Subject: autonomous floor scrubber for shops, clinics and stations

We need a self-driving machine that wets, scrubs and dries hard floors at night, with cleaning staff only filling, emptying and starting it. We expect to build 1,000 a year, in the middle of the professional price range.

It has to pass a 900 mm door and ride in goods lifts, so keep it under 1,300 mm long and 1,350 mm high, and under 250 kg dry. It should cover at least 1,800 square metres an hour in theory at 1.1 m/s, and run 3.6 hours on a charge at an average draw of 850 W. A fill should give at least 45 litres of clean water. Allow for 70 kg of water on board. The floors carry small litter, and nobody will sweep them first. They must be dry behind the machine, in turns too.

Our sites have 8 % ramps. From full speed it must stop within 0.6 m in an emergency, and it must stay put on a ramp with the power off. Staff must still be able to push a dead machine aside. Splash protection is IP23.

It parks itself on our charging docks. Their two contacts stand 385 mm above the floor, 56 mm apart, for 24 V systems and up to 40 A.

Cleaners change brushes and wiping rubbers themselves, without tools. Our technicians must be able to change the batteries without draining the tanks or lifting them off.

Our works makes cleaning machines from plastic tanks and welded steel. Tooling has to pay for itself within two years at this volume, and assembly is by hand.

The designer's answer:

I start with the mass, because it sets the drives, brakes and frame. I budget 199 kg dry, and 70 kg of water makes about 270 kg. Adding up the pieces gives me nearer 219 kg, so I check the hard cases at 289 kg.

On an 8 % ramp with 2 % rolling resistance, 289 kg needs 289 × 9.81 × 0.10 = 284 N. On two wheels of 100 mm radius that is 14.2 N m each.

**Where the brushes, wheels and water go**

Coverage at 1.1 m/s asks for about 0.45 m of scrubbed width. Two overlapping discs of 280 mm would do it, but they push litter about, and nobody sweeps first. Two counter-rotating rollers take up only 220 mm of length and throw litter into a drawer. I make them 510 mm long and 100 mm in diameter, 120 mm apart.

The drive wheels stand at the rear, the rollers in the middle and one swivel caster under the nose. A geared motor and chain at each wheel would be cheaper, but would take room beside the battery. I choose direct hub motors of 15 N m rated and 23 N m peak, against the 14.2 N m. The caster is rated at 150 kg, and half of the full machine is 145 kg. Hard stops add to that guessed share, so a stronger caster is needed unless the centre of gravity proves to lie further back.

Two tanks side by side would let 45 kg of water wander across the machine during a shift. So the recovery tank stands inside the clean tank, whose outside is also the body. Both are rotomoulded HDPE, since moulds for that process are comparatively cheap. Clean walls are 5 mm and recovery walls 8 mm, because the fan pulls 12 kPa. On the flat floor of 476 × 392 mm that is 2.2 kN upward. Threaded bushes round both standpipes and their back nuts tie this floor to a steel stand. A mould in two halves cannot leave the battery bay, so the bay is a third moulding, welded in. Rods tie its walls to the tank's flanks against bulging.

The chassis is an 8 mm laser-cut plate on two box rails of 30 × 50 × 5 mm, all S235. With half of 289 kg at mid-wheelbase, one rail sees 1,417 N × 645 mm / 4 = 228 N m, or about 32 MPa with the rounded corners. Brackets are cut, bent and welded on. The front cover and skirt are vacuum-formed ABS; the smaller bands are injection moulded.

**Stopping on a wet floor**

Each hub holds a spring-applied brake of 24 N m. Together they give 480 N. From 1.11 m/s with 0.1 s of delay, 289 kg stops in 0.11 + 0.37 = 0.48 m. The front drop sensors see the floor 0.59 m ahead of the caster, which is enough on the level. A lever at the rear lifts both brakes by cable, so a dead machine can be pushed; a coded switch keeps the drives off until the lever is home. Left thrown on a ramp, it would let 289 kg roll away, so it must spring back when let go, and move up to the push handle on longer cables.

The axle is 42CrMo4, bored 12 mm for the motor cable and the release cable. If half of the machine rests on one wheel, 1,417 N acts 46 mm from the bracket. At the 17.8 mm undercut that gives about 150 MPa, without the notch, the nut's preload or bumps. Its fatigue strength with all three has to be worked out.

A safety relay watches the stop button, the bumper strip, the charging interlock and the brake lever, and cuts all seven drives. The bumper cannot absorb 0.48 m of travel. The lidars and cameras have to slow the machine first, and the bumper is the backstop. Neither lidars nor cameras reach the safety relay, so a safe stop before a touch is missed. The low lidar must become a safety-rated scanner that does reach it, with a field longer than the stopping distance; it costs more and needs more room in the nose, where its place has to be worked out. The drop sensors don't reach the relay either, and need a safe way to it before release. The model below doesn't have this scanner, the drop sensors' way to the relay, larger battery packs, the new brake lever or the stops for the raised squeegee yet; all of them must be in it before release.

**Letting brushes and squeegee follow the floor**

The deck weighs 28 kg, and 25 kg of it lie on the rollers. At a friction of 0.3 each roller needs 245 / 2 × 0.3 × 0.05 = 1.8 N m. A 1.25 N m motor through 18 and 60 teeth gives 4.2 N m.

Two parallel yokes hang the deck, and a 750 N self-locking actuator lifts its 275 N. A rigid rod would press the brushes by position, and they would lose contact as they wear. So the rod's pin runs in a slot with 22 mm of travel, and in work it sits in the middle. The deck floats 11 mm up or down at constant brush load, and a longer stroke makes up for 12 mm of bristle wear.

The squeegee must be wider than the brushes to catch water in turns, but the door limits it. Its curved rear blade spans 809 mm. The beam swings 15° each way and is centred by two springs. It also rolls 2° on a spherical bearing, so both tips reach the floor. Two wheels under it set how far the rubber bends. The beam is gravity die cast in A356; bending and welding a curved, drafted channel by hand would cost too much labour. It hangs on two hand knobs in open slots, so a snagged beam pulls free.

**Wires, hoses and the way in**

The electronics stand on a steel bulkhead behind the front cover. Console leads cross the tank in a conduit above the clean water. The deck's water hose hangs in a slack loop. Dirty water rises through a 32 mm bore hose to a lift-out basket in the recovery tank.

Assembly runs from the bottom up: welded chassis and caster, bands, squeegee arm, hub wheels, and the deck built on a bench. The battery brackets and tank stand follow, then the tanks as one unit. Batteries and fan go in through the open front of the bay. Bulkhead, cover, console and lid close it, and the squeegee goes on last.

For service, each side door lifts off after two thumb screws are slackened, and a roller is drawn out behind a plate on two more. The batteries leave forward through a window in the bulkhead, passing 4 mm over the dock bridge.

**What each target gets**

- Door: met, 809 mm over the blade.
- Length and height: met, about 1,170 mm with the squeegee raised, and 1,224 mm to the top of the beacon.
- Dry mass under 250 kg: met on my 219 kg estimate, which is 20 kg over my own budget. To be weighed.
- Coverage: met in theory, 0.51 × 1.11 × 3,600 = 2,040 m²/h.
- Run time: two packs of 12.8 V and 120 Ah hold 3,072 Wh, and 3,072 / 850 = 3.6 h. That uses the full charge, with no reserve, so ageing alone will miss the target. Larger packs are needed, and their room in the bay has to be found. All main motors at rated power would draw 1,310 W. To be tested.
- Water: 70 L below the float, and about 50 L clean by estimate. Both to be tested by filling. About 0.3 L of dirty water stays in the gutter after draining.
- Dry floor in turns: to be tested, like the pick-up of litter.
- Ramp: drive torque not shown yet. With brushes and squeegee raised it takes 14.2 of 15 N m, only 5 % in hand on estimates. Scrubbing uphill adds their drag and draws on the 23 N m peak. How long the motors bear that must be calculated, and the climb is to be tested. At the crest the deck, fully raised to about 40 mm, keeps about 27 mm. At the foot of the ramp the fully raised blade tips keep about 13 mm when level. If the beam hangs at its roll stop, one tip sinks 404 × sin 2° = 14 mm and touches the floor. Clearance is missed there. Two fixed stops must hold the raised beam level, which keeps the 13 mm; their place has to be worked out.
- Stop within 0.6 m: met by calculation on the level, at 0.48 m. Down the 8 % ramp 480 - 227 = 253 N are left, and a stop from full speed would take 0.81 m. So ramps are marked in the machine's map, and the computer slows it to 0.8 m/s before each way down and holds it there. It then stops in 0.08 + 0.37 = 0.45 m. With half the weight on the drive wheels it needs a friction of 0.34, and more because braking shifts 74 N to the caster per 100 mm of height of the centre of gravity. That height must be established, and the stop tested on wet tile.
- Holding on a ramp: met by the brakes, 480 N against 227 N on 8 %. With half the weight on the drive wheels the tyres need a friction of 0.16, to be tested on a wet ramp.
- Pushing a dead machine: missed, because the release lever frees the wheels but stays thrown when let go. For the lever at the push handle, the cables' way down to the axles and the hand force through them have to be worked out. The self-locking actuators also leave brushes and squeegee down if power fails in work. The squeegee comes off at its knobs; the brushes drag with up to 245 × 0.3 = 74 N. The push is to be tested.
- IP23: to be tested.
- Dock: contact height and spacing met; the block is rated at 40 A. The contacts lie 21 mm behind the bumper's front, so the dock's own must reach over it. Whether the buyer's docks do is still to be asked; if not, the block must come forward. Docking is to be tested.
- Tool-free changes: met for rollers and all blades. Seven knurled thumb screws hold the front blade and five each side blade, where socket screws would need a key. Their heads are flatter than the rear blade's, 3.5 mm high, because the squeegee's two support wheels leave two of them only about 11 mm; about 6 mm stay free there. The front blade is changed with the beam off its knobs. The wheels then stay behind on the machine, and fingers reach all seven screws. The rear blade's six screws pass through the front blade, so they come out first.
- Batteries with the tanks in place: met, but the front cover, fan, riser cuff and one bar must come off. I accept that for a rare job.
- Tooling payback and mid-range price: not costed. Both need tool quotes and a priced parts list before release.

The long-term worry is creep of the polyethylene. I estimate that a full flank bulges 2 mm at first and 7 mm in time, so a filled tank needs a long standing test.

design.py (build123d, millimetres) builds the pieces and their assembly, and ends with product, the parts list, where each made piece names the folder of its shop programs. Its other words: bodies: what moves as one, the first standing still; joins: how the copies of a body hold; joints: a tree, each at 0 in the pose drawn; stops: copies that meet at the end of a range; loops: pins that close a linkage; couples: gears, screws, belts and cables; rolls: how it runs on the floor; springs: their two ends; cables: drawn only; order: each copy with the way it comes from, and how far; show: about six seconds of the product at work; along: threaded on before the wire is fixed; yearly: how many are made in a year; spec: the ratings, loads, sizes and flows of such a product; drives: what moves each axis; tools: tool points with their payload. Part 1 of 7:

FILE: design.py
import functools
import itertools
import math

from build123d import *

# x runs forward, y to the left; the origin lies on the floor under the middle of the drive axle.

# ---------------------------------------------------------------- sizes: tanks and covers
WALL, EDGE, FOOT, CREASE = 5, 10, 5, 25  # rotomoulded wall; radii of its edges, its hollows and its soft creases
BANK = 0.35  # behind a wall, the foot of a soft bank lies this many walls further out
TANK_Z, TANK_FRONT, HALF_WIDTH = 295, 531, 290
LEAN, LEAN_Z = 0.03, 292  # the flanks and the back lean in by this much a millimetre, from this height
LOWER_PLAN = [(700, -HALF_WIDTH), (-186, -HALF_WIDTH, 85), (-220, 0, 700)]
UPPER_PLAN = [(700, -HALF_WIDTH), (-168, -HALF_WIDTH, 120), (-218, 0, 500)]
STEP_X, TOP_Z, TOP_FALL = 88, 1120, 0.1  # the tank's top begins in front of the console and falls forward
SHELF_Z, SHELF_X, STEP_Z = 834, -76, 1003
GROOVE = [(-172, 0, 719), (-172, -122, 719, 300), (-150, -251, 715, 85), (312, -254, 627, 140), (462, -268, 230)]  # valley between the two lobes
GROOVE_DEPTH, GROOVE_ABOVE, GROOVE_BELOW = 25, 60, 48
ARCH_MOUTH = [(-208, 200), (-180, 602, 100), (168, 545, 116), (294, 200)]
ARCH_FLOOR = [(-118, 200), (-104, 462, 55), (155, 418, 85), (236, 200)]
ARCH_FOOT = [(-110, 200), (-96, 453, 47), (149, 411, 77), (228, 200)]
ARCH_PANEL = [(-92, 200), (-79, 432, 40), (136, 395, 70), (209, 200)]
ARCH_Y, PANEL_Y, MOUTH_Y = 268, 277, 296
DRAIN_RECESS, DRAIN_FLOOR_Y = [(414, 1200), (414, 880, 30), (444, 845, 30), (444, 530, 22), (506, 530, 22), (506, 1200)], -212
VALVE_POCKET, VALVE_FLOOR_Y = [(402, 200), (402, 346, 14), (474, 346, 14), (488, 200)], -235
HOOD_Z, HOOD_RISE = 370, 1.4
CORNER_NOTCH, NOTCH_FLOOR_Y = [(-300, 200), (-160, 200), (-160, 545, 30), (-130, 580, 30), (-130, 625, 25), (-168, 690, 25), (-300, 690)], -192
ELBOW_AT, ELBOW_FACING = (-144, -218, 786), 218  # seat of the level hose's upper elbow
SPOUT_TILT, SPOUT_AT = 45, (-246, 0, 763)
SPOUT_PROFILE, SPOUT_CHEEK = [(-150, 859), (-303, 706, 18), (-150, 480)], [(-52, 450), (-92, 870)]
BACK_X, BEAD_DEPTH, BEAD_R = -215, 3, 17
BEAD = [(0, 526), (-40, 527), (-68, 536), (-81, 562), (-86, 605), (-93, 655), (-108, 688), (-126, 712)][::-1]  # the bead round the spout
LEDGE, LEDGE_PLAN = [(210, 6), (345, 6), (351, 3), (362, 3), (372, -2)], [(-240, -105), (-180, -200)]  # heights, and how far its two steps stand proud
CAP_D, CAP_SUNK, CAP_HIGH, FILL_D = 108, 6, 3.2, 88
CONSOLE_GAP, CONSOLE_TOP, CONSOLE_FALL = 5, 1174, 0.04
CONSOLE_SLOPE = (SHELF_X - 2, SHELF_Z + 3), (STEP_X - CONSOLE_GAP, STEP_Z + 2)  # its underside
SHOULDER_Z, SHOULDER_IN = 1124, 0.62  # the chamfer round its top
PANEL_AT, PANEL_TILT = (-213, 0, 1112), 52  # middle of the screen's window
BEZEL_DEEP, BEZEL_WALL = 30, 3
BEZEL_BLEND, BEZEL_CORNER, WELL_ROOT = 4.5, BEZEL_WALL / 2, 1.2  # radii inside it: behind its chamfer, between its walls, round its screw wells and bosses
BEZEL_RIM, BEZEL_FACE = (-222, -118, 222, 112, 30), (-208, -101, 208, 106, 24)
FACET, FACET_DEEP = (178, 20), 18  # from this corner, the face falls away to both sides
POD_RIM, POD_RIM_DEEP, POD_EDGE = (-228, -126, 228, 118, 32), 40, 6
FOAM_T, FOAM_SEATED, SCREEN_DEEP = 3, 2, 7  # closed-cell gaskets under the bezel's rim and on the screen
BACK_BULBS, BACK_LAND = (6.4, 5.4), 9  # edge seals round the console's two openings toward the tank
POD_NECK, NECK_HALF = [(-256, 1001), (-128, 1160), (-60, 1100), (-60, 900), (-140, 866)], 176
CONSOLE_SCREW, SCREW_SEAT_Y = (52, 1064), 259
SLEEVE_OUTSIDE, CONSOLE_SLEEVE, INSERT_D = 8, 16, 5
SCOOP_AT, SCOOP_RAKE, SCOOP_DIP, SCOOP_BLEND = (-66, 988), 48, 13, 15
CHIN_FIELD, CHIN_SUNK = (168, 48, 8), 2  # round the rear camera
VENT_AT, VENT_FACING = (-125, -246.5, 1028), 234
VENT_RIM = [(-23, -66, 12), (-1, -66, 14), (23, -32, 20), (23, 66, 16), (-23, 66, 16)]  # its lower end slants
REAR_EYE, REAR_EYE_FACING, REAR_EYE_D, REAR_EYE_WALL = (-183, 104, 868), 169, 30, 6
LID_GAP, LID_THICK, LID_REAR, LID_FRONT = 5, 52, [(78, 1000), (98, 1200)], [(514, 1000), (564, 1200)]
LID_HALF, LID_STRAIGHT, LID_DROOP, LID_DROOP_R, LID_SEAT = (280, 226), 392, 22, 85, 32
TRAY, TRAY_TOP, TRAY_FLOOR = (114, -172, 366, 172, 48), 1210, 1176
NECK = (130, -165, 430, 165, 40)  # of the recovery tank
COVER_WALL, COVER_RIM, COVER_Z, COVER_FRONT = 3, 540, 335, 755
COVER_NOSE = [(300, 788), (430, 788), (545, COVER_FRONT), (1200, COVER_FRONT)]  # height, and how far the front stands there
COVER_ROOF, ROOF_SLOPE = (540, 1088), 34
SKIRT_WALL, SKIRT_TOP, SKIRT_FOOT, SKIRT_DRAFT = 3.6, 304, 72, 2
SKIRT_PLAN = [(440, -288), (752, -272, 50), (786, -125, 200)]
SKIRT_ARCH = [(500, 0), (500, 222), (584, 222, 30), (646, 0)]
BAND_TOP, BAND_WALL, BAND_DRAFT = 281, 3.5, 1.5
BAND_PLAN = [(-141, -243), (-141, -271, 8), (-118, -271, 10), (-102, -277, 12), (186, -277, 30), (203, -270, 10), (246, -288, 30), (386, -288, 30), (436, -266, 15), (492, -286, 30), (536, -286, 8), (536, -243)]
BAND_HEM = [(-200, 212), (-62, 212, 60), (42, 221, 90), (100, 162, 12), (136, 162, 12), (190, 213, 25), (388, 213, 20), (412, 226, 20), (600, 221)]
SEAM_X, SEAM = 520, (4, 1.2)  # the groove before a side band's front end
REAR_BAND_PLAN, REAR_BAND_FOOT = [(-146, -225), (-146, -273, 8), (-200, -246, 45), (-235, 0, 700)], 210
REAR_BAND_LIP = [(-153, -225), (-186, -100, 200)]  # its corner stays clear of the end wall
SONAR_Z, SONAR_PITCH, SONAR_D, SIDE_SONAR_X, NOSE_SONAR_X, LAMP_X = 246, 25, 20, (17, 296), 628, -60
REAR_SONAR = (-221, 181)
LID_WALL, LID_EDGE = 4, 8
ROOF_HOOD, HOOD_HIGH, LIDAR_AT = (16, -136, 176, 136, 26), 26, 62  # along and across the cover's roof
LIDAR_BODY, LIDAR_SPACER = (65, 65, 7), 25
CHARGE_AT, FLAP, FLAP_ROOT, FLAP_SEAT = (620, 616), (98, 120, 22), (-19, 41, 19, 58), 4
DOCK_Z, CAMERA_Z, COVER_SCREW_Y = 385, (620, 812), 75
SCREEN_WINDOW = (-118, -74, 118, 74, 4)
BEZEL_SCREWS = [(-170, 102), (0, 102), (160, 102), (-196, -102), (0, -108), (196, -102)]
SCREEN_SCREWS = [(u, v) for u in (-136, 136) for v in (-18, 18)]
KEY_AT, STOP_AT, START_AT, THUMB_AT, SWITCH_D = (-158, 57), (-160, -53), (150, -52), (155, 58), 22.3  # IEC 60947 panel holes
KNOB_D, KNOB_LONG, KNOB_U, KNOB_N = 38, 44, 190, 4
SPINDLE_FLAT = 1.5  # the encoder's D shaft, 6 by 4.5
GRIP, GRIP_V, VENT_LEFT, VENT_DEEP, GRIP_DEEP = (15, 118, 6), -42, (32, 136, 8), 9, 6
BARB_Z, BARB_PROUD = 2.6, 0.6
HANDLE_X, HANDLE_HALF, HANDLE_D, HANDLE_RISE, POST_THICK, POST_WIDE = -86, 130, 28, 18, 22, 42
HANDLE_TAP, POST_TAP, POST_BORE = (15, 19), (11, 14), 9  # thread and drilled depth
BEACON_AT = (-42, 181)
WELL, WELL_X, WELL_DEEP, WELL_WALL = (82, 244, 16), -61, 32, 2.5  # room for the fingers under the handle
PLAQUE, PLAQUE_DEEP = (32, 32, 3), 1.2  # the fields of the pictograms
FLANK_PLAQUES, BACK_PLAQUE, CONSOLE_PLAQUE, LID_PLAQUE_X = [(384, 1008), (321, 329)], (-162, 643), (-193.4, 0, 867), 345
FLUTE_X, FLUTE_R, FLUTE_DEEP = [171 + 46 * k for k in range(4)], 6, 2.5  # in the short walls of the lid's tray
HINGE_AT, HINGE_Y, LID_OPENS = (91, 1180), 62, 143
LID_SQUEEZE, LID_SETTING = 6, 6  # the lid is laid on its gasket's bulb, and then screwed fast in slots that take the tanks' scatter
DRAIN_X, DRAIN_Y, DRAIN_Z, DRAIN_CLIP_Z, HOSE_CLIP_Z = 474, -246, 615, 945, 614
DRAIN_BOW = [(DRAIN_X, -265, 639), (479, -275, 705), (477, -259, 782), (DRAIN_X, DRAIN_Y, 837)]

BAY_X, BAY_HALF, BAY_R, BAY_TOP, BAY_STEP = -124, 200, 40, 600, (415, 575)  # the bay is open below and in front; its roof steps down under the gutter
BAY_PLAY, BAY_LAP, PLINTH = (8, 4), (32, 24), 30  # along and across: its clearance in the tank, which takes 1 % of scatter, and its flange
BAY_WALL, BAY_FLANGE, FOOT_NOTCH, RECOVERY_WALL = 7, 6, 34, 8
TIE_D, TIE_LONG = 30, 95  # rods from the bay's walls to the flanks: the water's push on the one holds the other, and neither bulges more than 2, or 7 with creep
FLANK_TIES, PANEL_TIE = [(100, 555), (240, 555), (310, 420)], (20, 385)
DISH_R, DISH_DEEP, ROOF_HOLE = 40, 5, 60
GUTTER, NECK_PLAY = (432, 448, 581), 4  # the sump across the recovery tank's front, from which it drains
RECOVERY, NECK_PROUD, MOUTH_IN = (105, -196, 508, 196), 14.5, 30
RECOVERY_TAIL, WAIST_Z, WAIST_DEEP = (-44, 815, 885), (735, 945), 24  # it reaches back under the console; two waists stiffen it against the suction
BREATHER_Z, BREATHER_D, BLIND_INSERT_D = 1021, 4, 6
G_HALF, G_ONE, G_ONE_HALF = (20.96, 1.814), (33.25, 2.309), (47.8, 2.309)  # G1/2, G1 and G1 1/2 pipe threads, ISO 228
EXHAUST_AT, EXHAUST_D, GROMMET_HOLE = (478, 28), 38, 52
FAN_AT, RISER_AT = (270, 80), (240, -64)
CONDUIT_AT, CONDUIT_X = (198, 945), (-6, 545)  # it lies above the clean water, in the recovery tank's upper waist
PIPE_D, PIPE_FOOT, PIPE_TOP, CONDUIT_D, DRAIN_D, PIPE_WALL, CONDUIT_WALL = 40, 544, 1060, 40, 32, 3, 2
BUSH_HOLE, CUFF_LONG, RETURN_R = 48, 24, 21
DRAIN_BOSS, DRAIN_HOLE, DRAIN_COLLAR, DRAIN_SPIGOT = 40, 38, 8, 22
DRAIN_GASKET, GASKET_T, GASKET_SEATED = (49, 33.5), 3, 2.4  # one on each side of the clean tank's wall
PROBE_AT, PROBE_BOSS, PROBE_D, PROBE_HOLE = (-80, 1003), 22, 18, 28  # the probe stands 20 below the level at which the float shuts
BASKET, SOCKET_DEEP, STAND_PAD = (67, 70), 24, (50, 200, 8)
PORT_D, PORT_FLANGE, BARB_LONG = 20, 3, 14  # spin-weld fittings
TANK_BOLTS = [(x, s * y) for x, y in ((-172, 90), (230, 235)) for s in (-1, 1)]
TIE_Y, TIE_Z, CONSOLE_FOOT, FOOT_HOLE = 150, 1003, (-148, 125), 11
VALVE_AT, VALVE_OUT = (455, 322), 21
BATTERY, BATTERY_HIGH, BATTERY_X, BATTERY_PLAY = (280, 240), 125, 38, 1  # two lie one on the other, and are drawn out forward through the service window, with the tanks in place
BATTERY_BOLTS, BATTERY_FOOT_Y, BATTERY_BAR, BAR_SCREW_Y = (-85, 85), 142, (300, 60, 4), 140
BATTERY_PAD, PAD_Y, PAD_T, PAD_SQUEEZED = (20, 50, 3), 100, 4, 3.4
LINING, LINING_Z, LINING_IN = (200, 12, 1.5), (25, 225), 9  # foam strips in the brackets take up the play beside and above the batteries
SOCKET_Z, SOCKET_DEPTH, BATTERY_SOCKETS = 66, 14, {"plus": 30, "minus": 8, "can": -14, "onward": -30}
RAMP_X, RAMP_WIDE = (182, 200, 322, 356), 56  # it leads the lower battery up over the deck's actuator
STAND_X, STAND_HALF, STAND_TOP, STAND_BOLTS, FOOT_Y = (196, 410), 160, 583, (222, 384), 178
STAND_REAR, STAND_PAD_X = -50, (-20, 65, 148, 380)
FAN_D, FAN_PCD, MOUNT_HIGH = 144, 176, 20

# ---------------------------------------------------------------- sizes: chassis
PLATE_Z, PLATE_T, BRACKET_T, LUG_T, CASTER_T = BAND_TOP, 8, 3, 4, 6
FRAME_T, TIE_T = 4, 6  # of the front frame with its bridges, and of the console's bracket: as thick as their threads are wide
DECKING = PLATE_Z + PLATE_T
PLATE_PLAN = [(-206, -80, 40), (-180, -205, 30), (-146, -260, 20), (545, -260, 20), (700, -254, 20), (752, -215, 20), (766, -100, 40)]
RAIL_Y, RAIL_WIDE, RAIL_HIGH, RAIL_WALL, RAIL_R, RAIL_X = 175, 30, 50, 5, 8, (-135, 725)
FRAME_X, FRAME_HALF, FRAME_TOP, BRIDGE_HALF, BRIDGE_HIGH = TANK_FRONT + BAY_FLANGE, 228, 1076, 135, 56
SERVICE_WINDOW, SEAL_GAP, FRAME_FOOT = (-124, 306, 124, 565, 16), 7, (42, 70)  # pump, valve and fan come out through the window, and with fan and riser cuff off, the batteries
FRAME_CHEEK = [(607, 335, 20), (676, 350, 10), (676, 690, 40), (622, 1005, 10), (560, 1050, 6)]
CHEEK_WINDOWS = [[(568, 440, 15), (645, 440, 15), (645, 545, 15), (568, 545, 15)], [(568, 700, 15), (645, 700, 15), (602, 960, 12), (568, 960, 12)]]
DOCK_DEEP, DOCK_HIGH, DOCK_LEG = 13, 50, (646, 728, 110)
LIDAR_BRIDGE, LIDAR_BOLTS, LIDAR_HOLE = (34, 112, 48), [(62, -34), (96, -34)], 22  # along and square to the cover's roof
APRON_X, APRON_Z, NOSE_X = -82, 52, 545
APRON_SCREWS = [(APRON_X + 28, z) for z in (72, 200)]
CASTER_X, CASTER_HIGH, CASTER_R, CASTER_TRAIL, CASTER_HOLES = 675, 130, 50, 30, 80
BAND_SCREWS, REAR_BAND_SCREWS = [(x, -252) for x in (-100, 120, 320, 510)], [(x, s * y) for x, y in ((-196, 50), (-170, 195)) for s in (-1, 1)]
SKIRT_SCREWS = [(x, s * y) for x, y in ((572, 244), (733, 203)) for s in (-1, 1)]
FRAME_BOLTS = [(FRAME_X + u, s * y) for u, y in ((26, 45), (26, 140), (56, 202)) for s in (-1, 1)]
LEVEL_Z, SENSOR_EARS = 32, [(-20, 0), (20, 0)]
# The front drop sensors see the floor 0.59 m ahead of the caster; from 1.1 m/s the brakes stop 270 kg in 0.46 m with 0.1 s of delay.
# The rear ones see it 0.16 m behind the axle, which is enough for the 0.4 m/s at which the robot reverses.
DROP_AT, DROP_DIP, REAR_DROP_AT, REAR_DROP_DIP = (718, 614), 50, (-50, 245), 65
BREAKER_AT, BREAKER_EARS, BREAKER_HOLE = (598, 120), [(0, -28), (0, 28)], 36
BUMPER_BAR = [(650, -300), (650, -245, 4), (RAIL_X[1], -225, 10), (RAIL_X[1], -150, 20), (758, -70, 40)]  # its inner edge
LIDAR_X, PUMP_AT, SOLENOID_AT, PORT_HIGH = 716, (445, -125), (466, 115), 78
SUCTION_HOLE, POWER_HOLE, FRONT_HOLES = (240, -112), (218, 118), [(610, -128), (610, 128)]
BOARD, BOARD_AT, BOARD_HOLES, BOARD_T, STANDOFF_HIGH = (130, 90), (-150, 716), (120, 80), 1.6, 12
BOARD_PLUGS = {"supply": (-46, -36), "deck lift": (-29, -36), "squeegee lift": (-11, -36), "pump": (4, -36), "solenoid": (15, -36), "contactor": (26, -36), "lamps": (37, -36), "beacon": (48, -36),
               "can": (-47, 36), "sonars": (-34, 36), "console": (-15, 36), "stop": (50, -10), "relay": (8, 36), "fan": (22, 36)}
UNITS = {  # wide, high, deep; y, z and turn on the front frame; its sockets, each for one cable
    "Navigation computer": ((170, 116, 58), (22, 716, 0), "supply can front upper rear screen net battery"),
    "Wheel drive": ((140, 96, 32), (174, 430, -90), "plus minus can onward speed right left"),
    "Brush drive": ((140, 86, 34), (-174, 430, 90), "right left onward can minus plus"),
    "Converter": ((140, 50, 32), (-125, 885, 0), "low top router supply computer key hub"),
    "Contactor": ((60, 56, 62), (174, 555, 0), "coil in out"),
    "Fuse block": ((140, 56, 30), (0, 620, 0), "board charge converter relay in minus through"),
    "Drive fuse block": ((100, 36, 30), (153, 716, -90), "minus fan brush wheel in"),
    "Bus bar": ((126, 28, 24), (203, 716, -90), "socket fuses drives dock brush wheel battery"),
    "Charge diode": ((60, 56, 30), (-174, 555, 0), "socket dock out"),
    "Safety relay": ((114, 56, 40), (-56, 812, 0), "interlock run status bumper supply speed release stop"),
    "Router": ((80, 56, 26), (72, 812, 0), "supply top low computer"),
    "Sensor hub": ((200, 50, 26), (90, 885, 0), "supply board waste right front_right rear_right front_left clean rear_left left console")}
EAR_T, EAR_OUT, CAMERA_EAR, UNIT_EAR = 2, 7, 2.2, 2.5

# ---------------------------------------------------------------- sizes: drive wheels
WHEEL_R, TYRE_WIDE, WHEEL_Y = 100, 52, 244  # 8 inch hub motor
DRUM_D, DRUM_BORE, DRUM_HALF, COVER_PCD, DRUM_TAP = 176, 152, 22, 164, (9, 12)
RIM_T, DISC_D, DISC_T, HUB_D, HUB_T = 5, 140, 9, 58, 23
CAP_PCD, CAP_HOLE = 42, (3, 2)  # three blind holes in the outer cover's hub
AXLE_D, AXLE_SEAT, AXLE_END, AXLE_FLATS, AXLE_BORE, AXLE_PLATE = 25, 30, 20, 17, 12, 8
AXLE_Z = (-80, -46, -25, -12.5, -3, 25, 37)  # end, shoulder, bearing, collar, collar, bearing, end
BEARING_GRIP, SHAFT_GRIP = 0.02, 0.01  # seats of outer rings are N7, of inner rings k5
LEAD_Z, SEAL_D, WHEEL_BEARING = 16, 40, (25, 47, 12, 32)  # 6005
COLLAR_D, STACK_Z, STACK_HALF, WINDING_HALF = 34, 3.5, 12, 17  # the motor lies outboard of the tyre's middle, to leave the brake its room
BELL_T, BELL_FLOOR = 22, 4  # the inner cover is a bell round the brake
BRAKE_D, BRAKE_BORE, LINING_T, BRAKE_GAP = 128, 61, 2.2, 0.3  # the magnet is 23 deep with its armature, and pulls 1.9 kN against 1.2 kN of springs
BRAKE_LEAD_Z, AXLE_LANES = (AXLE_Z[3] + AXLE_Z[4]) / 2, (2.2, -4)  # the motor cable and the brake's release cable lie side by side in the axle
RELEASE_AT, RELEASE_PIVOT, RELEASE_CABLES, RELEASE_THROW = (135, 170), 16, -15, 90  # the lever that lifts both brakes by hand
RELEASE_SWITCH, SWITCH_HIGH, MAGNET = -52, 9, (10, 4)  # along the lever: its switch is closed only while the lever lies home

DECK_RAISED, DECK_X, DECK_HALF = 20, 345, 257
ROLLER_D, ROLLER_LONG, ROLLER_PITCH = 100, 510, 120
ROLLER_Z = DECK_RAISED + ROLLER_D / 2
SHELL_TOP, SHELL_X, SHELL_T, CHEEK_T = 129, (128, 502), 2, 5
SHELL_HEM = 14
CHEEK_FOOT, TENSION = 36, (-1, 3)  # the motors slide so far to tension the belts
IDLER, IDLER_SCREWS = [(-69, -34, 4), (60, -34, 4), (60, 60, 15), (-34, 60, 15), (-69, 0, 15)], [(-60, -11), (44, 42)]  # the door through which a roller is drawn
CHEEK = [(120, CHEEK_FOOT, 6), (508, CHEEK_FOOT, 6), (508, 118, 10), (472, 150, 20), (472, 170, 10), (446, 199, 15), (244, 199, 15), (204, 168, 10), (204, 135, 6), (120, 135, 6)]
MOTOR_Z, MOTOR_D, MOTOR_PCD, MOTOR_PILOT = 165, 68, 56, 25
HOUSING_D, HOUSING_PCD, HOUSING_Z, ROLLER_BEARING, LIP_SEAL = 40, 50, (-34, 3), (12, 28, 8, 17.1), (16, 7)  # 6001-2RS behind a seal 16 x 28 x 7
BEARING_Z = HOUSING_Z[0] + LIP_SEAL[1]
HUB_END, CROSS_PIN_Z, DRIVE_D, PULLEY_Z, FLAT = -59, -49, 22, (5.6, 22), 5
TEETH, BELT_PITCH, BELT_Z = (18, 60), 3, (6, 21)  # GT 345-3M-15; it stays 4 above the cheeks' foot, and 8 off the floor with the bristles worn
TOOTH_D, PITCH_LINE, BELT_BACK = 1.9, 0.38, 1.26  # of the 3M section
GUARD_HALF, GUARD_Y, GUARD_Z, GUARD_T, GUARD_SCREW = 125, (288, 295), (38, 146, 184), 2, (104, 72)
BLADE_X, BLADE_Y, BLADE_Z, BLADE_T, STRAP_T = (82, 548), GUARD_Y[1] + LUG_T, (DECK_RAISED, 76), 3, 2
BLADE_SCREWS, BLADE_SCREW_Z, LEAF_X, LEAF_EYE = [107 * k for k in range(-2, 3)], 62, 133, (275, 113)
DRAWER, DRAWER_T = (140, 43, 214, 96), 1.2
DRAWER_PLAY, DRAWER_NOSE, RUNNER, RUNNER_T = 2, 14, (16, 22), 2  # it slides on two runners, through a window in the right cheek and up to the left one
SPRAY_AT, SPRAY_BAR, SPRAY_WALL, JET_D, JETS = (474, 84), 16, 1.5, 1.5, [60 * k - 210 for k in range(8)]
SPRAY_END, SPRAY_THREAD = (24, 3, 16), (10, 1)  # collar, its thickness and spigot of the bar's two stainless ends; M10 x 1 for their plugs and the hose's elbow
NIPPLE_D, NIPPLE_BORE, NIPPLE_LONG, ELBOW_HIGH, ELBOW_REACH = 14, 9, 44, 12, 30
LINK_Z, LINK_REACH, LINK_HALF, LINK_X = (223, 159), 110, 70, (295, 560)
LINK_LONG, LINK_SLOPE = math.hypot(LINK_REACH, LINK_Z[0] - LINK_Z[1]), math.degrees(math.atan2(LINK_Z[0] - LINK_Z[1], LINK_REACH))
CLEVIS_HALF, CLEVIS_R, PIN_D, PIN_PLAY, BUSH_D, BUSH_FLANGE = 76, 18, 12, 0.06, 14, 1.5
LUG_HIGH, LUG_R, LUG_Y, EYE_D, EYE_WIDE = 33, 14, 8.5, 8, 16
DECK_FLOAT, ARM_FLOAT, RIB_X = 22, 14, (205, 430)  # the slots in which the rods' pins let deck and squeegee follow the floor
DECK_EYES, ARCH_HALF = ((DECK_X, 366), (DECK_X, SHELL_TOP + 37)), 40  # the actuator measures 178 to 248 from eye to eye
DECK_TOUCH, DECK_WORK, DECK_WORN = 20.5, 31.5, 44  # strokes: new rollers touch; the pin is in mid-slot and the deck's 25 kg lie on them; the same with 12 of bristle worn

ARM_PIVOT, SQUEEGEE_RAISED, SWING_X, SWING = (-25, 140), 10, -150, 15
STOP_R, STOP_D, STOP_T = 40, 14, 6
SQUEEGEE_TOUCH, SQUEEGEE_WORK, SQUEEGEE_LIFT = -17.5, -24.5, (-31, 5)  # strokes: it lies level on its wheels; the pin is in mid-slot; the ends
SPRING_X, SPRING_Y, SPRING_SEAT, SPRING_WIRE, SPRING_COIL, SPRING_TURNS = (-238, -132), 54, 9, 2, 14, 29.5  # two springs centre the swing
SPRING_NECK = (7, 2.4)  # of the spacers: the springs' eyes turn on it, and the screws tighten on it
ARM_X, ARM_TOP, LEVER_EYE, ANCHOR_EYE = (-180, 5), 172, (30, 247), (-166, PLATE_Z - LUG_HIGH)
SLEEVE_D, SLEEVE_BORE, SLEEVE_Z, SWING_D = 45, 33, (81, ARM_TOP - LUG_T), 20
BALL, ROLL = (35, 12, 29, 16), 2  # GE 20 C: outside and width of its outer ring, its sphere, width of its inner ring; the beam rolls on it so many degrees each way
PITCH_PLATE, PITCH_T, PITCH_SCREW_Y, PITCH_TRAVEL, SLIDER_D = (46, 92, 8), 6, 36, 3.5, 23  # slid along the arm, it pitches the beam 2.3 degrees each way
REAR_ARC, FRONT_ARC = (293, 610), (419, 674)  # centre x and radius of the beam's two faces
BEAM_Z, BEAM_ANGLE, BEAM_WALLS, BEAM_DRAFT = (22, 72), 38.5, (11, 7, 8), 1.5  # walls: rear, front, top
BLADE_HIGH, STRAP_Z, STRAP_WIDE, BAND_T = 62, 31, 18, 1.5  # the holes lie at half height, so that a worn blade is turned
BAND_EDGE = 0.5  # the straps are of flat stock with rounded edges
REAR_BLADE, FRONT_BLADE = (4, 42.5, 38), (3, 32, 31)  # thickness, and half the angle of blade and strap
REAR_SCREW_ANGLES, FRONT_SCREW_ANGLES = (-33, -22, -10, 10, 22, 33), (-30, -22.5, -12.5, 0, 12.5, 22.5, 30)
REAR_SCREW_LONG, DOG = (50, 35), (4, 3.5)  # thumb screws cross the channel from the front; their dog points hold rear strap and blade
FORK_TAP = (11.5, 14)  # thread and drilled depth
SPIGOT_X, SPIGOT_D, SPIGOT_HIGH, KNOB_AT, CARRIER_T = -284, 38, 28, (-274, 124), 5
CARRIER_PLAN = [(-93, -18, 12), (-172, -74, 30), (-180, -166, 12), (-222, -166, 12), (-238, -150, 12), (-292, -150, 8), (-300, -98, 8), (-266, -84, 20), (-248, -40, 30)]
GUIDE_X, GUIDE_WIDE, HOSE_D = -232, 24, 40
SUCTION_WAY = [(SPIGOT_X, 0, 132), (-287, -9, 180), (-293, -42, 200), (-291, -80, 176), (-272, -100, 146), (-120, -104, 139)]
WALL_ROLLER_AT, WALL_ROLLER_D, WALL_ROLLER_HIGH, ROLLER_SEAT_Z = (-187, 349), 96, 28, 80
TREAD_GROOVE, TREAD_GROOVE_Z = (94, 1.5), (5, 12)  # root and width
TRAIL_X, TRAIL_Y, TRAIL_R, TRAIL_WIDE, TRAIL_REACH, TRAIL_Z, FORK_T = -285, 214, 26, 20, 38, 44, 2  # these two meet kerbs and ramps, not the level floor
SUPPORT_AT, SHIM_T = (-198, 150), 2  # two more of them carry the squeegee, each on two shims, which come out as the blades wear; the pitch plate then levels it
LAY_OVER = BEAM_Z[1] - 2 * SHIM_T - TRAIL_REACH - TRAIL_R  # 4 mm, which bend the rear blade's edge back by 45 degrees
ARM_EYE = (ARM_PIVOT[0], ARM_PIVOT[1] + LAY_OVER)  # so the beam is level when its wheels stand on the floor
SEAL_ANGLE, SEAL_T = 35.5, 8  # the plugs that shut the channel's two ends

# ---------------------------------------------------------------- sketching aids
BASE = (Align.CENTER, Align.CENTER, Align.MIN)


def level(z):
    """Sketch plane x, y at height z."""
    return Plane.XY.offset(z)


def side(y):
    """Sketch plane x, z at y; it looks to the right."""
    return Plane.XZ.offset(-y)


def across(x):
    """Sketch plane y, z at x; it looks forward."""
    return Plane.YZ.offset(x)


def outline(corners, plane=Plane.XY, grow=0):
    """A closed sketch through corners (u, v) or (u, v, radius), moved outward by grow."""
    spots = [Vector(c[0], c[1]) for c in corners]
    hand = math.copysign(1, sum(a.cross(b).Z for a, b in zip(spots, spots[1:] + spots[:1])))
    runs = []
    for k, corner in enumerate(corners):
        come, go = (spots[k] - spots[k - 1]).normalized(), (spots[(k + 1) % len(spots)] - spots[k]).normalized()
        turn = math.atan2(come.cross(go).Z, come.dot(go))
        tip = spots[k] + (come + go).cross(Vector(0, 0, hand)) * (grow / (1 + math.cos(turn)))
        radius = corner[2] + grow * hand * math.copysign(1, turn) if len(corner) > 2 and corner[2] else 0
        leg = max(radius, 0) * math.tan(abs(turn) / 2)
        runs.append((tip - come * leg, tip + go * leg, come))
    edges = []
    for (start, end, way), following in zip(runs, runs[1:] + runs[:1]):
        if (end - start).length > 1e-6:
            edges.append(Edge.make_tangent_arc(start, way, end))
        if (following[0] - end).length > 1e-6:
            edges.append(Edge.make_line(end, following[0]))
    face = Face(Wire(edges))
    return plane * (face if face.normal_at().Z > 0 else -face)


def rect(u0, v0, u1, v1, radius=0):
    return [(u0, v0, radius), (u1, v0, radius), (u1, v1, radius), (u0, v1, radius)]


def both_sides(half, axis=1):
    """Corners of a symmetric outline from one half of it."""
    flip = lambda c: (c[0], -c[1], *c[2:]) if axis else (-c[0], *c[1:])
    return [*half, *(flip(c) for c in reversed(half) if c[axis])]


def slab(corners, plane, depth, grow=0):
    """The outline drawn out along the plane's normal."""
    return Solid.extrude(outline(corners, plane, grow), plane.z_dir * depth)


def taper(*sections):
    """A ruled body through outlines."""
    return Solid.make_loft([s.outer_wire() for s in sections], ruled=True)


def creases(shape, least=45, most=180, hollow=False):
    """The ridges (or hollows) of a shape whose faces meet at least to most degrees."""
    beside, found = {}, []
    for face in shape.faces():
        for edge in face.edges():
            beside.setdefault(edge, []).append((face, edge))
    for (one, edge), (other, _) in (pair for pair in beside.values() if len(pair) == 2):
        try:
            a, b = one.normal_at(edge @ 0.5), other.normal_at(edge @ 0.5)
        except Exception:  # the tip of a blend has no normal
            continue
        if least < a.get_angle(b) < most and (a.cross(b).dot(edge % 0.5) < 0) == hollow:
            found.append(edge)
    return ShapeList(found)


def rounded(shape, radius, least=45):
    return shape.fillet(radius, creases(shape, least))


def strip(path, thick, plane, width, radius=None):
    """Bent sheet along a middle line, drawn out along the plane's normal; the inside radius is its thickness."""
    radius, spots, sides = radius or thick, [Vector(p) for p in path], []
    for way in (1, -1):
        row = []
        for k, spot in enumerate(spots):
            come = (spot - spots[k - 1] if k else spots[1] - spot).normalized()
            go = (spots[k + 1] - spot).normalized() if k < len(spots) - 1 else come
            tip = spot + Vector(0, 0, way).cross(come + go) * (thick / 2 / (1 + come.dot(go)))
            turn = come.cross(go).Z * way
            row.append((tip.X, tip.Y, 0 if abs(turn) < 1e-9 else radius + thick * (turn < 0)))
        sides += row[::way]
    return slab(sides, plane, width)


def turned(profile):
    """A body of revolution about z through corners (radius, z)."""
    return Solid.revolve(outline(profile, Plane.XZ), 360, Axis.Z)


def tube(outside, bore, low, high):
    return turned([(bore / 2, low), (outside / 2, low), (outside / 2, high), (bore / 2, high)])


def block(x0, y0, x1, y1, low, high, radius=0):
    return slab(rect(x0, y0, x1, y1, radius), level(low), high - low)


def centred(wide, high, radius=0):
    return rect(-wide / 2, -high / 2, wide / 2, high / 2, radius)


def at(spot, way=(0, 0, 1), x=None):
    """A place whose z points along way."""
    return Plane(spot, x_dir=x or ((1, 0, 0) if abs(Vector(way).normalized().X) < 1e-9 else Vector(0, 0, 1).cross(Vector(way))), z_dir=way).location


def bores(places, d, depth, above=1.0, point=False):
    """Holes from each place down its z; a blind one ends in the drill's point."""
    drill = turned([(0, above), (d / 2, above), (d / 2, -depth), (0, -depth - 0.3 * d * point)])
    return [place * drill for place in places]


def tapped(places, d, thread, depth):
    """Blind tapped holes: the thread, and the core drilled on below it."""
    core = d - PITCHES[d]
    tap = turned([(0, 1), (d / 2, 1), (d / 2, -thread), (core / 2, -thread), (core / 2, -depth), (0, -depth - 0.3 * core)])
    return [place * tap for place in places]


def cut(*tools):
    """Takes bodies, or lists of them, from the piece in hand."""
    add([one for tool in tools for one in (tool if isinstance(tool, list) else [tool])], mode=Mode.SUBTRACT)


def holes(d, spots, plane=Plane.XY, reach=12):
    """Through holes in the piece in hand, square to a plane."""
    cut(bores([plane.location * Pos(spot) for spot in spots], d, reach, reach))


def long_hole(d, low, high, thick):
    """A slot from one centre to another, along u or v; round if they are one."""
    r = d / 2
    return Pos(low) * rod(d, 0, thick) if low == high else block(low[0] - r, low[1] - r, high[0] + r, high[1] + r, 0, thick, r)


def rod(d, low, high, lead=0):
    r = d / 2
    return turned([(0, low), (r - lead, low), (r, low + lead), (r, high - lead), (r - lead, high), (0, high)] if lead else rect(0, low, r, high))


def prism(sides, flats, low, high):
    r = flats / 2 / math.cos(math.pi / sides)
    return slab([polar(r, 360 * k / sides) for k in range(sides)], level(low), high - low)


def polar(radius, degrees):
    return radius * math.cos(math.radians(degrees)), radius * math.sin(math.radians(degrees))


def pairs(*spots):
    return [(x, s * y) for x, y in spots for s in (-1, 1)]


def lug(foot, eye, radius):
    """Corners of a lug that tapers from the two ends of its foot to a round tip about its eye."""
    eye = Vector(eye)
    reaches = [Vector(spot) - eye for spot in foot]
    hand = math.copysign(1, reaches[0].cross(reaches[1]).Z)
    flanks = [reach.normalized().rotate(Axis.Z, s * hand * math.degrees(math.acos(radius / reach.length))) for reach, s in zip(reaches, (-1, 1))]
    crown = (flanks[1] - flanks[0]).normalized().rotate(Axis.Z, 90 * hand)
    tips = [eye + (flank + crown) * (radius / (1 + flank.dot(crown))) for flank in flanks[::-1]]
    return [*foot, *((tip.X, tip.Y, radius) for tip in tips)]


def ring_of(count, diameter, z=0, first=0):
    return [Rot(0, 0, first + 360 * k / count) * Pos(diameter / 2, 0, z) for k in range(count)]


def hose(path, outside, bore, pitch, rib):
    """A ribbed hose along a path."""
    count = 2 * round(path.length / pitch)
    planes, hand = [], Plane(path @ 0, z_dir=path % 0).x_dir
    for k in range(count + 1):
        way = path % (k / count)
        hand = (hand - way * hand.dot(way)).normalized()
        planes.append(Plane(path @ (k / count), x_dir=hand, z_dir=way))
    skins = [Wire.make_circle(outside / 2 - rib * (k % 2), p) for k, p in enumerate(planes)], [Wire.make_circle(bore / 2, p) for p in planes[::2]]
    faces = [f for skin in skins for f in Shell.make_loft(skin, ruled=True).faces()]
    return Solid(Shell(faces + [Face(skins[0][k], [skins[1][k]]) for k in (0, -1)])).fix()


def course(spots, first, last, lead=(0, 0)):
    """A smooth path through spots that leaves along first and arrives along last, with straight ends."""
    start, end, first, last = Vector(spots[0]), Vector(spots[-1]), Vector(first).normalized(), Vector(last).normalized()
    way = [start + first * lead[0], *map(Vector, spots[1:-1]), end - last * lead[1]]
    curve = Edge.make_spline(way, [first, last], parameters=[0, *itertools.accumulate((b - a).length for a, b in zip(way, way[1:]))], scale=False)
    return Wire([Edge.make_line(start, curve @ 0), curve, Edge.make_line(curve @ 1, end)])


def wall_seat(a, b, x, z, outward, slope):
    """The plane of a drafted right-hand wall that runs from a to b in plan, at x and z."""
    run = (Vector(b[:2]) - Vector(a[:2])).normalized()
    out = run.cross(Vector(0, 0, 1))
    spot = Vector(a[0], a[1], z) + run * ((x - a[0]) / run.X) + out * outward
    return Plane(spot, x_dir=run, z_dir=out + Vector(0, 0, slope))


def square_to(seat, rest):
    """A plane at a seat, for an opening that is routed while the shell rests on its face that looks toward rest."""
    up = -Vector(rest).normalized()
    return Plane(seat.origin, x_dir=seat.x_dir - up * up.dot(seat.x_dir), z_dir=up)


def other_side(plane):
    flip = lambda v: Vector(v.X, -v.Y, v.Z)
    return Plane(flip(plane.origin), x_dir=-flip(plane.x_dir), z_dir=flip(plane.z_dir))


PITCHES = {3: 0.5, 4: 0.7, 5: 0.8, 6: 1, 8: 1.25, 10: 1.5}
CLEAR = {3: 3.4, 4: 4.5, 5: 5.5, 6: 6.6, 8: 9}
UP, DOWN, LEFT, RIGHT, AHEAD, BEHIND = (0, 0, 1), (0, 0, -1), (0, 1, 0), (0, -1, 0), (1, 0, 0), (-1, 0, 0)

# ---------------------------------------------------------------- tanks
def top_at(x):
    return TOP_Z - TOP_FALL * (x - STEP_X)


def flank_at(z):
    return HALF_WIDTH - LEAN * (z - LEAN_Z)


def back_at(y, z):
    """The crowned back of the lower lobe."""
    return BACK_X + LEAN * (z - LEAN_Z) + y * y / (2 * LOWER_PLAN[2][2])


def leaning(plan, wall=0, low=200, high=1300):
    """An upright body on a plan, with the lean of the flanks."""
    return taper(*(outline(both_sides(plan), level(z), flank_at(z) - HALF_WIDTH - wall) for z in (low, high)))


def with_mirror(shape):
    return [shape, shape.mirror(Plane.XZ)]


def groove(wall):
    """The V between the lobes, from the middle of the back round to the right foot."""
    spots = [Vector(p[:3]) for p in GROOVE]
    start = Plane(spots[0], x_dir=(spots[2].X - spots[3].X, 0, spots[2].Z - spots[3].Z), z_dir=(0, 1, 0))
    reach = 2.1
    face = outline([(0, 0, 6), (reach * GROOVE_DEPTH, reach * GROOVE_ABOVE), (reach * GROOVE_DEPTH, -reach * GROOVE_BELOW)], start, wall)
    parts, here = [], spots[0]
    for k in (1, 2, 3):
        come, go = (spots[k] - spots[k - 1]).normalized(), (spots[k + 1] - spots[k]).normalized()
        angle, radius = come.get_angle(go), GROOVE[k][3]
        leg = radius * math.tan(math.radians(angle) / 2)
        run = spots[k] - come * leg - here
        axis = Axis(here + run + come.cross(go).cross(come).normalized() * radius, come.cross(go))
        parts += [Solid.extrude(face, run), Solid.revolve(face.translate(run), angle, axis)]
        face, here = face.translate(run).rotate(axis, angle), spots[k] + go * leg
    parts.append(Solid.extrude(face, spots[4] - here))
    return parts[0].fuse(*parts[1:])


def plaque(place, wall):
    """A shallow square field in a moulded wall."""
    return dimple(Plane(place).offset(-PLAQUE_DEEP), centred(*PLAQUE), wall, 3, 4)


def pocket(corners, floor_y, wall, radius=6):
    """A recess in the right flank, with a round foot."""
    block = slab(corners, side(floor_y + wall), 150, wall)
    return block.fillet(radius + wall, block.edges().group_by(Axis.Y)[-1])


SPOUT_FACE = Plane(SPOUT_AT, x_dir=(0, -1, 0), z_dir=(-math.sin(math.radians(SPOUT_TILT)), 0, math.cos(math.radians(SPOUT_TILT))))
ELBOW_SEAT = Plane(ELBOW_AT, x_dir=(-math.sin(math.radians(ELBOW_FACING)), math.cos(math.radians(ELBOW_FACING)), 0), z_dir=(math.cos(math.radians(ELBOW_FACING)), math.sin(math.radians(ELBOW_FACING)), 0))


def spout(wall):
    cheeks = slab(both_sides(SPOUT_CHEEK, axis=0), across(-400), 400, -wall)
    block = rounded(slab(SPOUT_PROFILE, side(200), 400, -wall) & cheeks, EDGE - wall)
    dish = taper(outline(rect(-55, -55, 55, 55, 53), SPOUT_FACE.offset(-wall - CAP_SUNK), BANK * wall), outline(rect(-70, -65, 70, 65, 26), SPOUT_FACE.offset(1 - wall), BANK * wall))
    return (block - dish) & slab(rect(-400, 0, 0, SHELF_Z - EDGE), side(200), 400)


def lobes(wall):
    """Both lobes with their groove and arches, before the outline is cut."""
    (x0, _, z0), (x1, _, z1) = GROOVE[2][:3], GROOVE[3][:3]
    valley = lambda x: z0 + (z1 - z0) * (x - x0) / (x1 - x0)
    below = slab([(-300, 100), (800, 100), (800, valley(800)), (-300, valley(-300))], side(400), 800)
    arch = taper(outline(ARCH_FLOOR, side(wall - ARCH_Y), 0.15 * wall), outline(ARCH_MOUTH, side(wall - MOUTH_Y), 0.15 * wall))
    arch -= taper(outline(ARCH_FOOT, side(wall - ARCH_Y), -0.28 * wall), outline(ARCH_PANEL, side(wall - PANEL_Y), -0.28 * wall))
    hood = slab([(-200, 100), (-200, HOOD_Z + 88 * HOOD_RISE), (-350, HOOD_Z - 62 * HOOD_RISE), (-350, 100)], across(300), 300, -wall)
    with BuildPart() as body:
        add(leaning(UPPER_PLAN, wall) + (leaning(LOWER_PLAN, wall) & below))
        cut([groove(wall) - hood, groove(wall).mirror(Plane.XZ), *with_mirror(arch)])
        fillet(creases(body.part, 5, 45), CREASE - wall)
    return body.part


@functools.cache
def tank_body(wall=0):
    """The clean tank's outside, or with a wall the room in it."""
    course = Edge.make_spline([(back_at(y, z) + BEAD_DEPTH - BEAD_R, y, z) for y, z in both_sides(BEAD, 0)])
    bead = Solid.sweep(Plane(course @ 0, z_dir=course % 0) * Face(Wire.make_circle(BEAD_R + wall)), course)
    ledge = taper(*(outline(both_sides(LOWER_PLAN), level(z - wall / 3), flank_at(z) - HALF_WIDTH - wall + proud) for z, proud in LEDGE))
    ledge &= slab(both_sides(LEDGE_PLAN), level(100), 400, -wall)
    seat = taper(outline(rect(-20, -15, 20, 15, 10), ELBOW_SEAT.offset(-wall), BANK * wall), outline(rect(-44, -39, 44, 39, 20), ELBOW_SEAT.offset(17 - wall), BANK * wall))
    profile = [(-320, TANK_Z), (TANK_FRONT, TANK_Z, 18), (TANK_FRONT, 1046, 20), (462, top_at(462), 80), (STEP_X, TOP_Z, 18), (STEP_X, STEP_Z, 30), (SHELF_X, SHELF_Z, 15), (-320, SHELF_Z)]
    with BuildPart() as tank:
        add(lobes(wall) + spout(wall))
        fillet(creases(tank.part, 40, hollow=True).filter_by_position(Axis.X, -300, -150), FOOT + wall)
        add(ledge)
        add(slab(profile, side(400), 800, -wall), mode=Mode.INTERSECT)
        cut([pocket(DRAIN_RECESS, DRAIN_FLOOR_Y, wall), pocket(VALVE_POCKET, VALVE_FLOOR_Y, wall)])
        fillet(creases(tank.part, 60), EDGE - wall)
        cut(pocket(CORNER_NOTCH, NOTCH_FLOOR_Y, wall))
        fillet(creases(tank.part, 60), EDGE - wall)
        cut([seat, bead])
        fillet(creases(tank.part, 36).filter_by(lambda edge: (edge.center() - ELBOW_SEAT.origin).length < 70), EDGE - wall)
        y, z = BACK_PLAQUE
        fields = [at((x, -flank_at(z), z), (0, -1, LEAN)) for x, z in FLANK_PLAQUES] + [at((back_at(y, z) - 3, y, z), (-1, y / 1400, LEAN))]
        cut([plaque(field, wall) for field in fields])
    return tank.part

# ---------------------------------------------------------------- console, lid and covers: outer bodies
def facing(spot, degrees, rise=0):
    """An upright sketch plane at spot that looks toward a bearing."""
    a, b = math.radians(degrees), math.radians(rise)
    return Plane(spot, x_dir=(-math.sin(a), math.cos(a), 0), z_dir=(math.cos(a) * math.cos(b), math.sin(a) * math.cos(b), math.sin(b)))


def dimple(plane, corners, wall, high=20, spread=30):
    """A shallow seat with soft banks, whose floor lies in the plane."""
    grow = wall * math.tan(math.atan2(high, spread) / 2)
    return taper(outline(corners, plane.offset(-wall), grow), outline(corners, plane.offset(high - wall), spread + grow))


PANEL = facing(PANEL_AT, 180, 90 - PANEL_TILT)  # x to the right, y up the screen

POD_FACE = PANEL.offset(-BEZEL_DEEP - FOAM_SEATED)
VENT_SEAT = facing(VENT_AT, VENT_FACING, 2)
REAR_EYE_SEAT = facing(REAR_EYE, REAR_EYE_FACING)
CHIN_WAY = (Vector(POD_NECK[-1][0], 0, POD_NECK[-1][1]) - Vector(POD_NECK[0][0], 0, POD_NECK[0][1])).normalized()
CHIN = Plane(Vector(POD_NECK[0][0], 0, POD_NECK[0][1]) + CHIN_WAY * 70, x_dir=RIGHT, z_dir=CHIN_WAY.cross(Vector(RIGHT))).offset(-CHIN_SUNK)
SCOOP = Plane(Plane((SCOOP_AT[0], -flank_at(SCOOP_AT[1]), SCOOP_AT[1]), x_dir=(1, 0, 0), z_dir=(0, -1, LEAN)).location * Rot(0, 0, SCOOP_RAKE) * Rot(SCOOP_DIP, 0, 0))


def console_top(x):
    return CONSOLE_TOP + CONSOLE_FALL * (STEP_X - x)


def pod(wall):
    rim = rounded(slab(rect(*POD_RIM), POD_FACE.offset(-wall), 2 * wall - POD_RIM_DEEP, -wall), POD_EDGE - wall * 0.6)
    neck = rounded(slab(POD_NECK, side(NECK_HALF - wall), 2 * (NECK_HALF - wall), -wall), 16 - wall)
    return rim, neck


@functools.cache
def console_body(wall=0):
    (heel, foot), (front, rise) = CONSOLE_SLOPE
    profile = [(-320, foot), (heel, foot, 14), (front, rise, 25), (front, console_top(front), 14), (-116, console_top(-116), 20), (-320, 922)]
    knee = SHOULDER_Z - wall * SHOULDER_IN / 2
    plans = [outline(both_sides(UPPER_PLAN), level(z), flank_at(z) - HALF_WIDTH - wall - inset) for z, inset in ((700, 0), (knee, 0), (knee + 90, 90 * SHOULDER_IN))]
    with BuildPart() as console:
        add(taper(*plans))
        fillet(creases(console.part, 8, 50), CREASE - wall)
        cut(with_mirror(dimple(SCOOP, rect(-52, -140, 104, 8, 20), wall, 40, 70)))
        fillet(creases(console.part, 8, 50, hollow=True), SCOOP_BLEND + wall)
        fillet(creases(console.part, 8, 50).filter_by_position(Axis.Z, 700, SHOULDER_Z - 14), SCOOP_BLEND - wall)
        add(slab(profile, side(400), 800, -wall), mode=Mode.INTERSECT)
        fillet(creases(console.part, 52), EDGE - wall)
        add(list(pod(wall)))
        fillet(creases(console.part, 45, hollow=True).filter_by_position(Axis.X, -400, -90), FOOT + wall)
        seat = Plane((CONSOLE_SCREW[0], -SCREW_SEAT_Y, CONSOLE_SCREW[1]), x_dir=(1, 0, 0), z_dir=(0, -1, 0))
        cut(with_mirror(dimple(seat, rect(-8, -8, 8, 8, 7.5), wall, 12, 16)), plaque(at(CONSOLE_PLAQUE, (-1, 0, LEAN)), wall), dimple(CHIN, centred(*CHIN_FIELD), wall, 3, 5))
    return console.part


TOP_PLANE = Plane((STEP_X, 0, TOP_Z), x_dir=(1, 0, -TOP_FALL), z_dir=(TOP_FALL, 0, 1))  # the tank's top


@functools.cache
def lid_body(wall=0):
    start = Plane(TOP_PLANE.from_local_coords((-30, 0, LID_GAP)), x_dir=(0, 1, 0), z_dir=TOP_PLANE.x_dir)
    section = outline(both_sides([(-LID_HALF[0], 0, 13), (-LID_HALF[1], LID_THICK, 22)], 0), start, -wall)
    run = TOP_PLANE.x_dir * LID_STRAIGHT
    bend = Axis(start.origin + run - TOP_PLANE.z_dir * LID_DROOP_R, (0, 1, 0))
    tip = section.translate(run).rotate(bend, LID_DROOP)
    with BuildPart() as lid:
        add([Solid.extrude(section, run), Solid.revolve(section.translate(run), LID_DROOP, bend), Solid.extrude(tip, TOP_PLANE.x_dir.rotate(Axis.Y, LID_DROOP) * 90)])
        add(slab([LID_REAR[0], *LID_FRONT, LID_REAR[1]], side(400), 800, -wall), mode=Mode.INTERSECT)
        fillet(creases(lid.part, 50), LID_EDGE - wall)
        add(rounded(taper(outline(rect(*TRAY), level(1145), 5 - wall), outline(rect(*TRAY), level(TRAY_TOP - wall), -9 - wall)), LID_EDGE - wall) - slab(rect(-50, -300, 600, 300), TOP_PLANE.offset(LID_THICK - 10), -100))
        fillet(creases(lid.part, 50, hollow=True), FOOT + wall)
        hollow = taper(outline(rect(*TRAY), level(TRAY_FLOOR - wall), wall - 37), outline(rect(*TRAY), level(TRAY_TOP + 10), wall - 30))
        cut(hollow.fillet(FOOT + wall, hollow.edges().group_by(Axis.Z)[0]))
        cut(slab(both_sides([(-40, TRAY_TOP - 20, 10), (-75, TRAY_TOP + 10)], 0), across(TRAY[2] - 60), 70, wall))
        fillet(creases(lid.part, 36), LID_EDGE - wall)
        under = Plane(TOP_PLANE.from_local_coords((0, 0, LID_SEAT)), x_dir=TOP_PLANE.x_dir, z_dir=-TOP_PLANE.z_dir)
        cut(dimple(under, rect(NECK[0] - STEP_X + 2, NECK[1], NECK[2] - STEP_X, NECK[3], NECK[4]), wall, LID_SEAT - 2, 26))
        flute = turned([(0, -FLUTE_R - wall), (FLUTE_R + wall, -FLUTE_R - wall, FLUTE_R + wall), (FLUTE_R + wall, 40), (0, 40)])
        foot = TRAY[3] - 35 - FLUTE_R + FLUTE_DEEP
        cut([at((x, s * foot, TRAY_FLOOR + 12), (0, s * 7, TRAY_TOP + 10 - TRAY_FLOOR)) * flute for x in FLUTE_X for s in (-1, 1)])
        chamfer = TOP_PLANE.location * at((LID_PLAQUE_X, -sum(LID_HALF) / 2, LID_GAP + LID_THICK / 2), (0, -LID_THICK, LID_HALF[0] - LID_HALF[1]))
        cut(plaque(chamfer, wall))
    return lid.part


@functools.cache
def cover_body(wall=0):
    def plan(z, front):
        half = flank_at(z) - 8
        return outline(both_sides([(420, -half - 7), (COVER_FRONT - 16 + (front - COVER_FRONT) * 0.7 - (z - 300) * 0.012, 12 - half, 42), (front, -150, 160)]), level(z), -wall)

    fall = math.tan(math.radians(ROOF_SLOPE))
    roof = [(400, 200), (900, 200), (790, 790), (726, COVER_ROOF[1] - fall * (726 - COVER_ROOF[0]), 150), (400, COVER_ROOF[1] + fall * (COVER_ROOF[0] - 400))]
    with BuildPart() as cover:
        add(taper(*(plan(z, front) for z, front in COVER_NOSE)))
        add(slab(roof, side(400), 800, -wall), mode=Mode.INTERSECT)
        fillet(creases(cover.part, 12).filter_by(lambda e: e.center().Z > 800 and e.center().X > 430), 30 - wall)
    return cover.part


@functools.cache
def skirt_body(wall=0):
    with BuildPart() as skirt:
        add(taper(*(outline(both_sides(SKIRT_PLAN), level(z), (SKIRT_TOP - z) * math.tan(math.radians(SKIRT_DRAFT)) - 6 - wall) for z in (SKIRT_FOOT - 20, SKIRT_TOP - wall))))
        fillet(skirt.edges().group_by(Axis.Z)[-1], 14 - wall)
    return skirt.part

# ---------------------------------------------------------------- seats on the tanks and covers
CONSOLE_DECK = Plane((STEP_X, 0, CONSOLE_TOP), x_dir=(1, 0, -CONSOLE_FALL), z_dir=(CONSOLE_FALL, 0, 1))
ROOF = Plane((COVER_ROOF[0], 0, COVER_ROOF[1]), x_dir=Vector(1, 0, 0).rotate(Axis.Y, ROOF_SLOPE), z_dir=Vector(0, 0, 1).rotate(Axis.Y, ROOF_SLOPE))
GRIP_SEAT = Plane(POD_FACE.from_local_coords((POD_RIM[2], GRIP_V, -POD_RIM_DEEP / 2)), x_dir=-POD_FACE.z_dir, z_dir=RIGHT)
GRIP_SEATS = [GRIP_SEAT, other_side(GRIP_SEAT)]
SCOOP_SEAT = other_side(Plane(SCOOP.location * Pos(20, -58) * Rot(0, 0, 90)))
REAR_EYES = [other_side(REAR_EYE_SEAT).location, REAR_EYE_SEAT.location]
CONSOLE_SCREWS = [at((CONSOLE_SCREW[0], s * SCREW_SEAT_Y, CONSOLE_SCREW[1]), (0, s, 0)) for s in (-1, 1)]
CHIN_HOLES, DOCK_PITCH, DOCK_FRONT, CHARGE_HOLES, FLAP_HOLES = (-68, 68), (-40, 40), (-58, 58), pairs((-14, 43), (14, 43)), [(-9, 50), (9, 50)]
CHIN_SCREWS = [CHIN.location * Pos(u, 0) for u in CHIN_HOLES]
on_console = lambda x, y: CONSOLE_DECK.location * Pos(x - STEP_X, y)
POSTS = [on_console(HANDLE_X, 0) * Rot(0, 0, turn) * Pos(0, -HANDLE_HALF - POST_THICK / 2) for turn in (0, 180)]
POST_HOLES = [Pos(x, 0) for x in (-13, 13)]
SHELF_PORTS = [Pos(*spot, SHELF_Z) for spot in pairs(CONSOLE_FOOT)]
FOOT_HOLES = [at((*spot, SHELF_Z + PORT_FLANGE), DOWN) for spot in pairs(CONSOLE_FOOT)]
BEACON = on_console(*BEACON_AT)
BEACON_HOLES = ring_of(3, 50)
WELL_SEAT = Plane(on_console(WELL_X, 0))
HINGE_HOLES = (-18, 18)
CONSOLE_HINGE_HOLES = [on_console(62, s * HINGE_Y + y) for s in (-1, 1) for y in HINGE_HOLES]
INSERTS = [POD_FACE.location * Pos(spot) for spot in BEZEL_SCREWS] + CHIN_SCREWS + CONSOLE_HINGE_HOLES
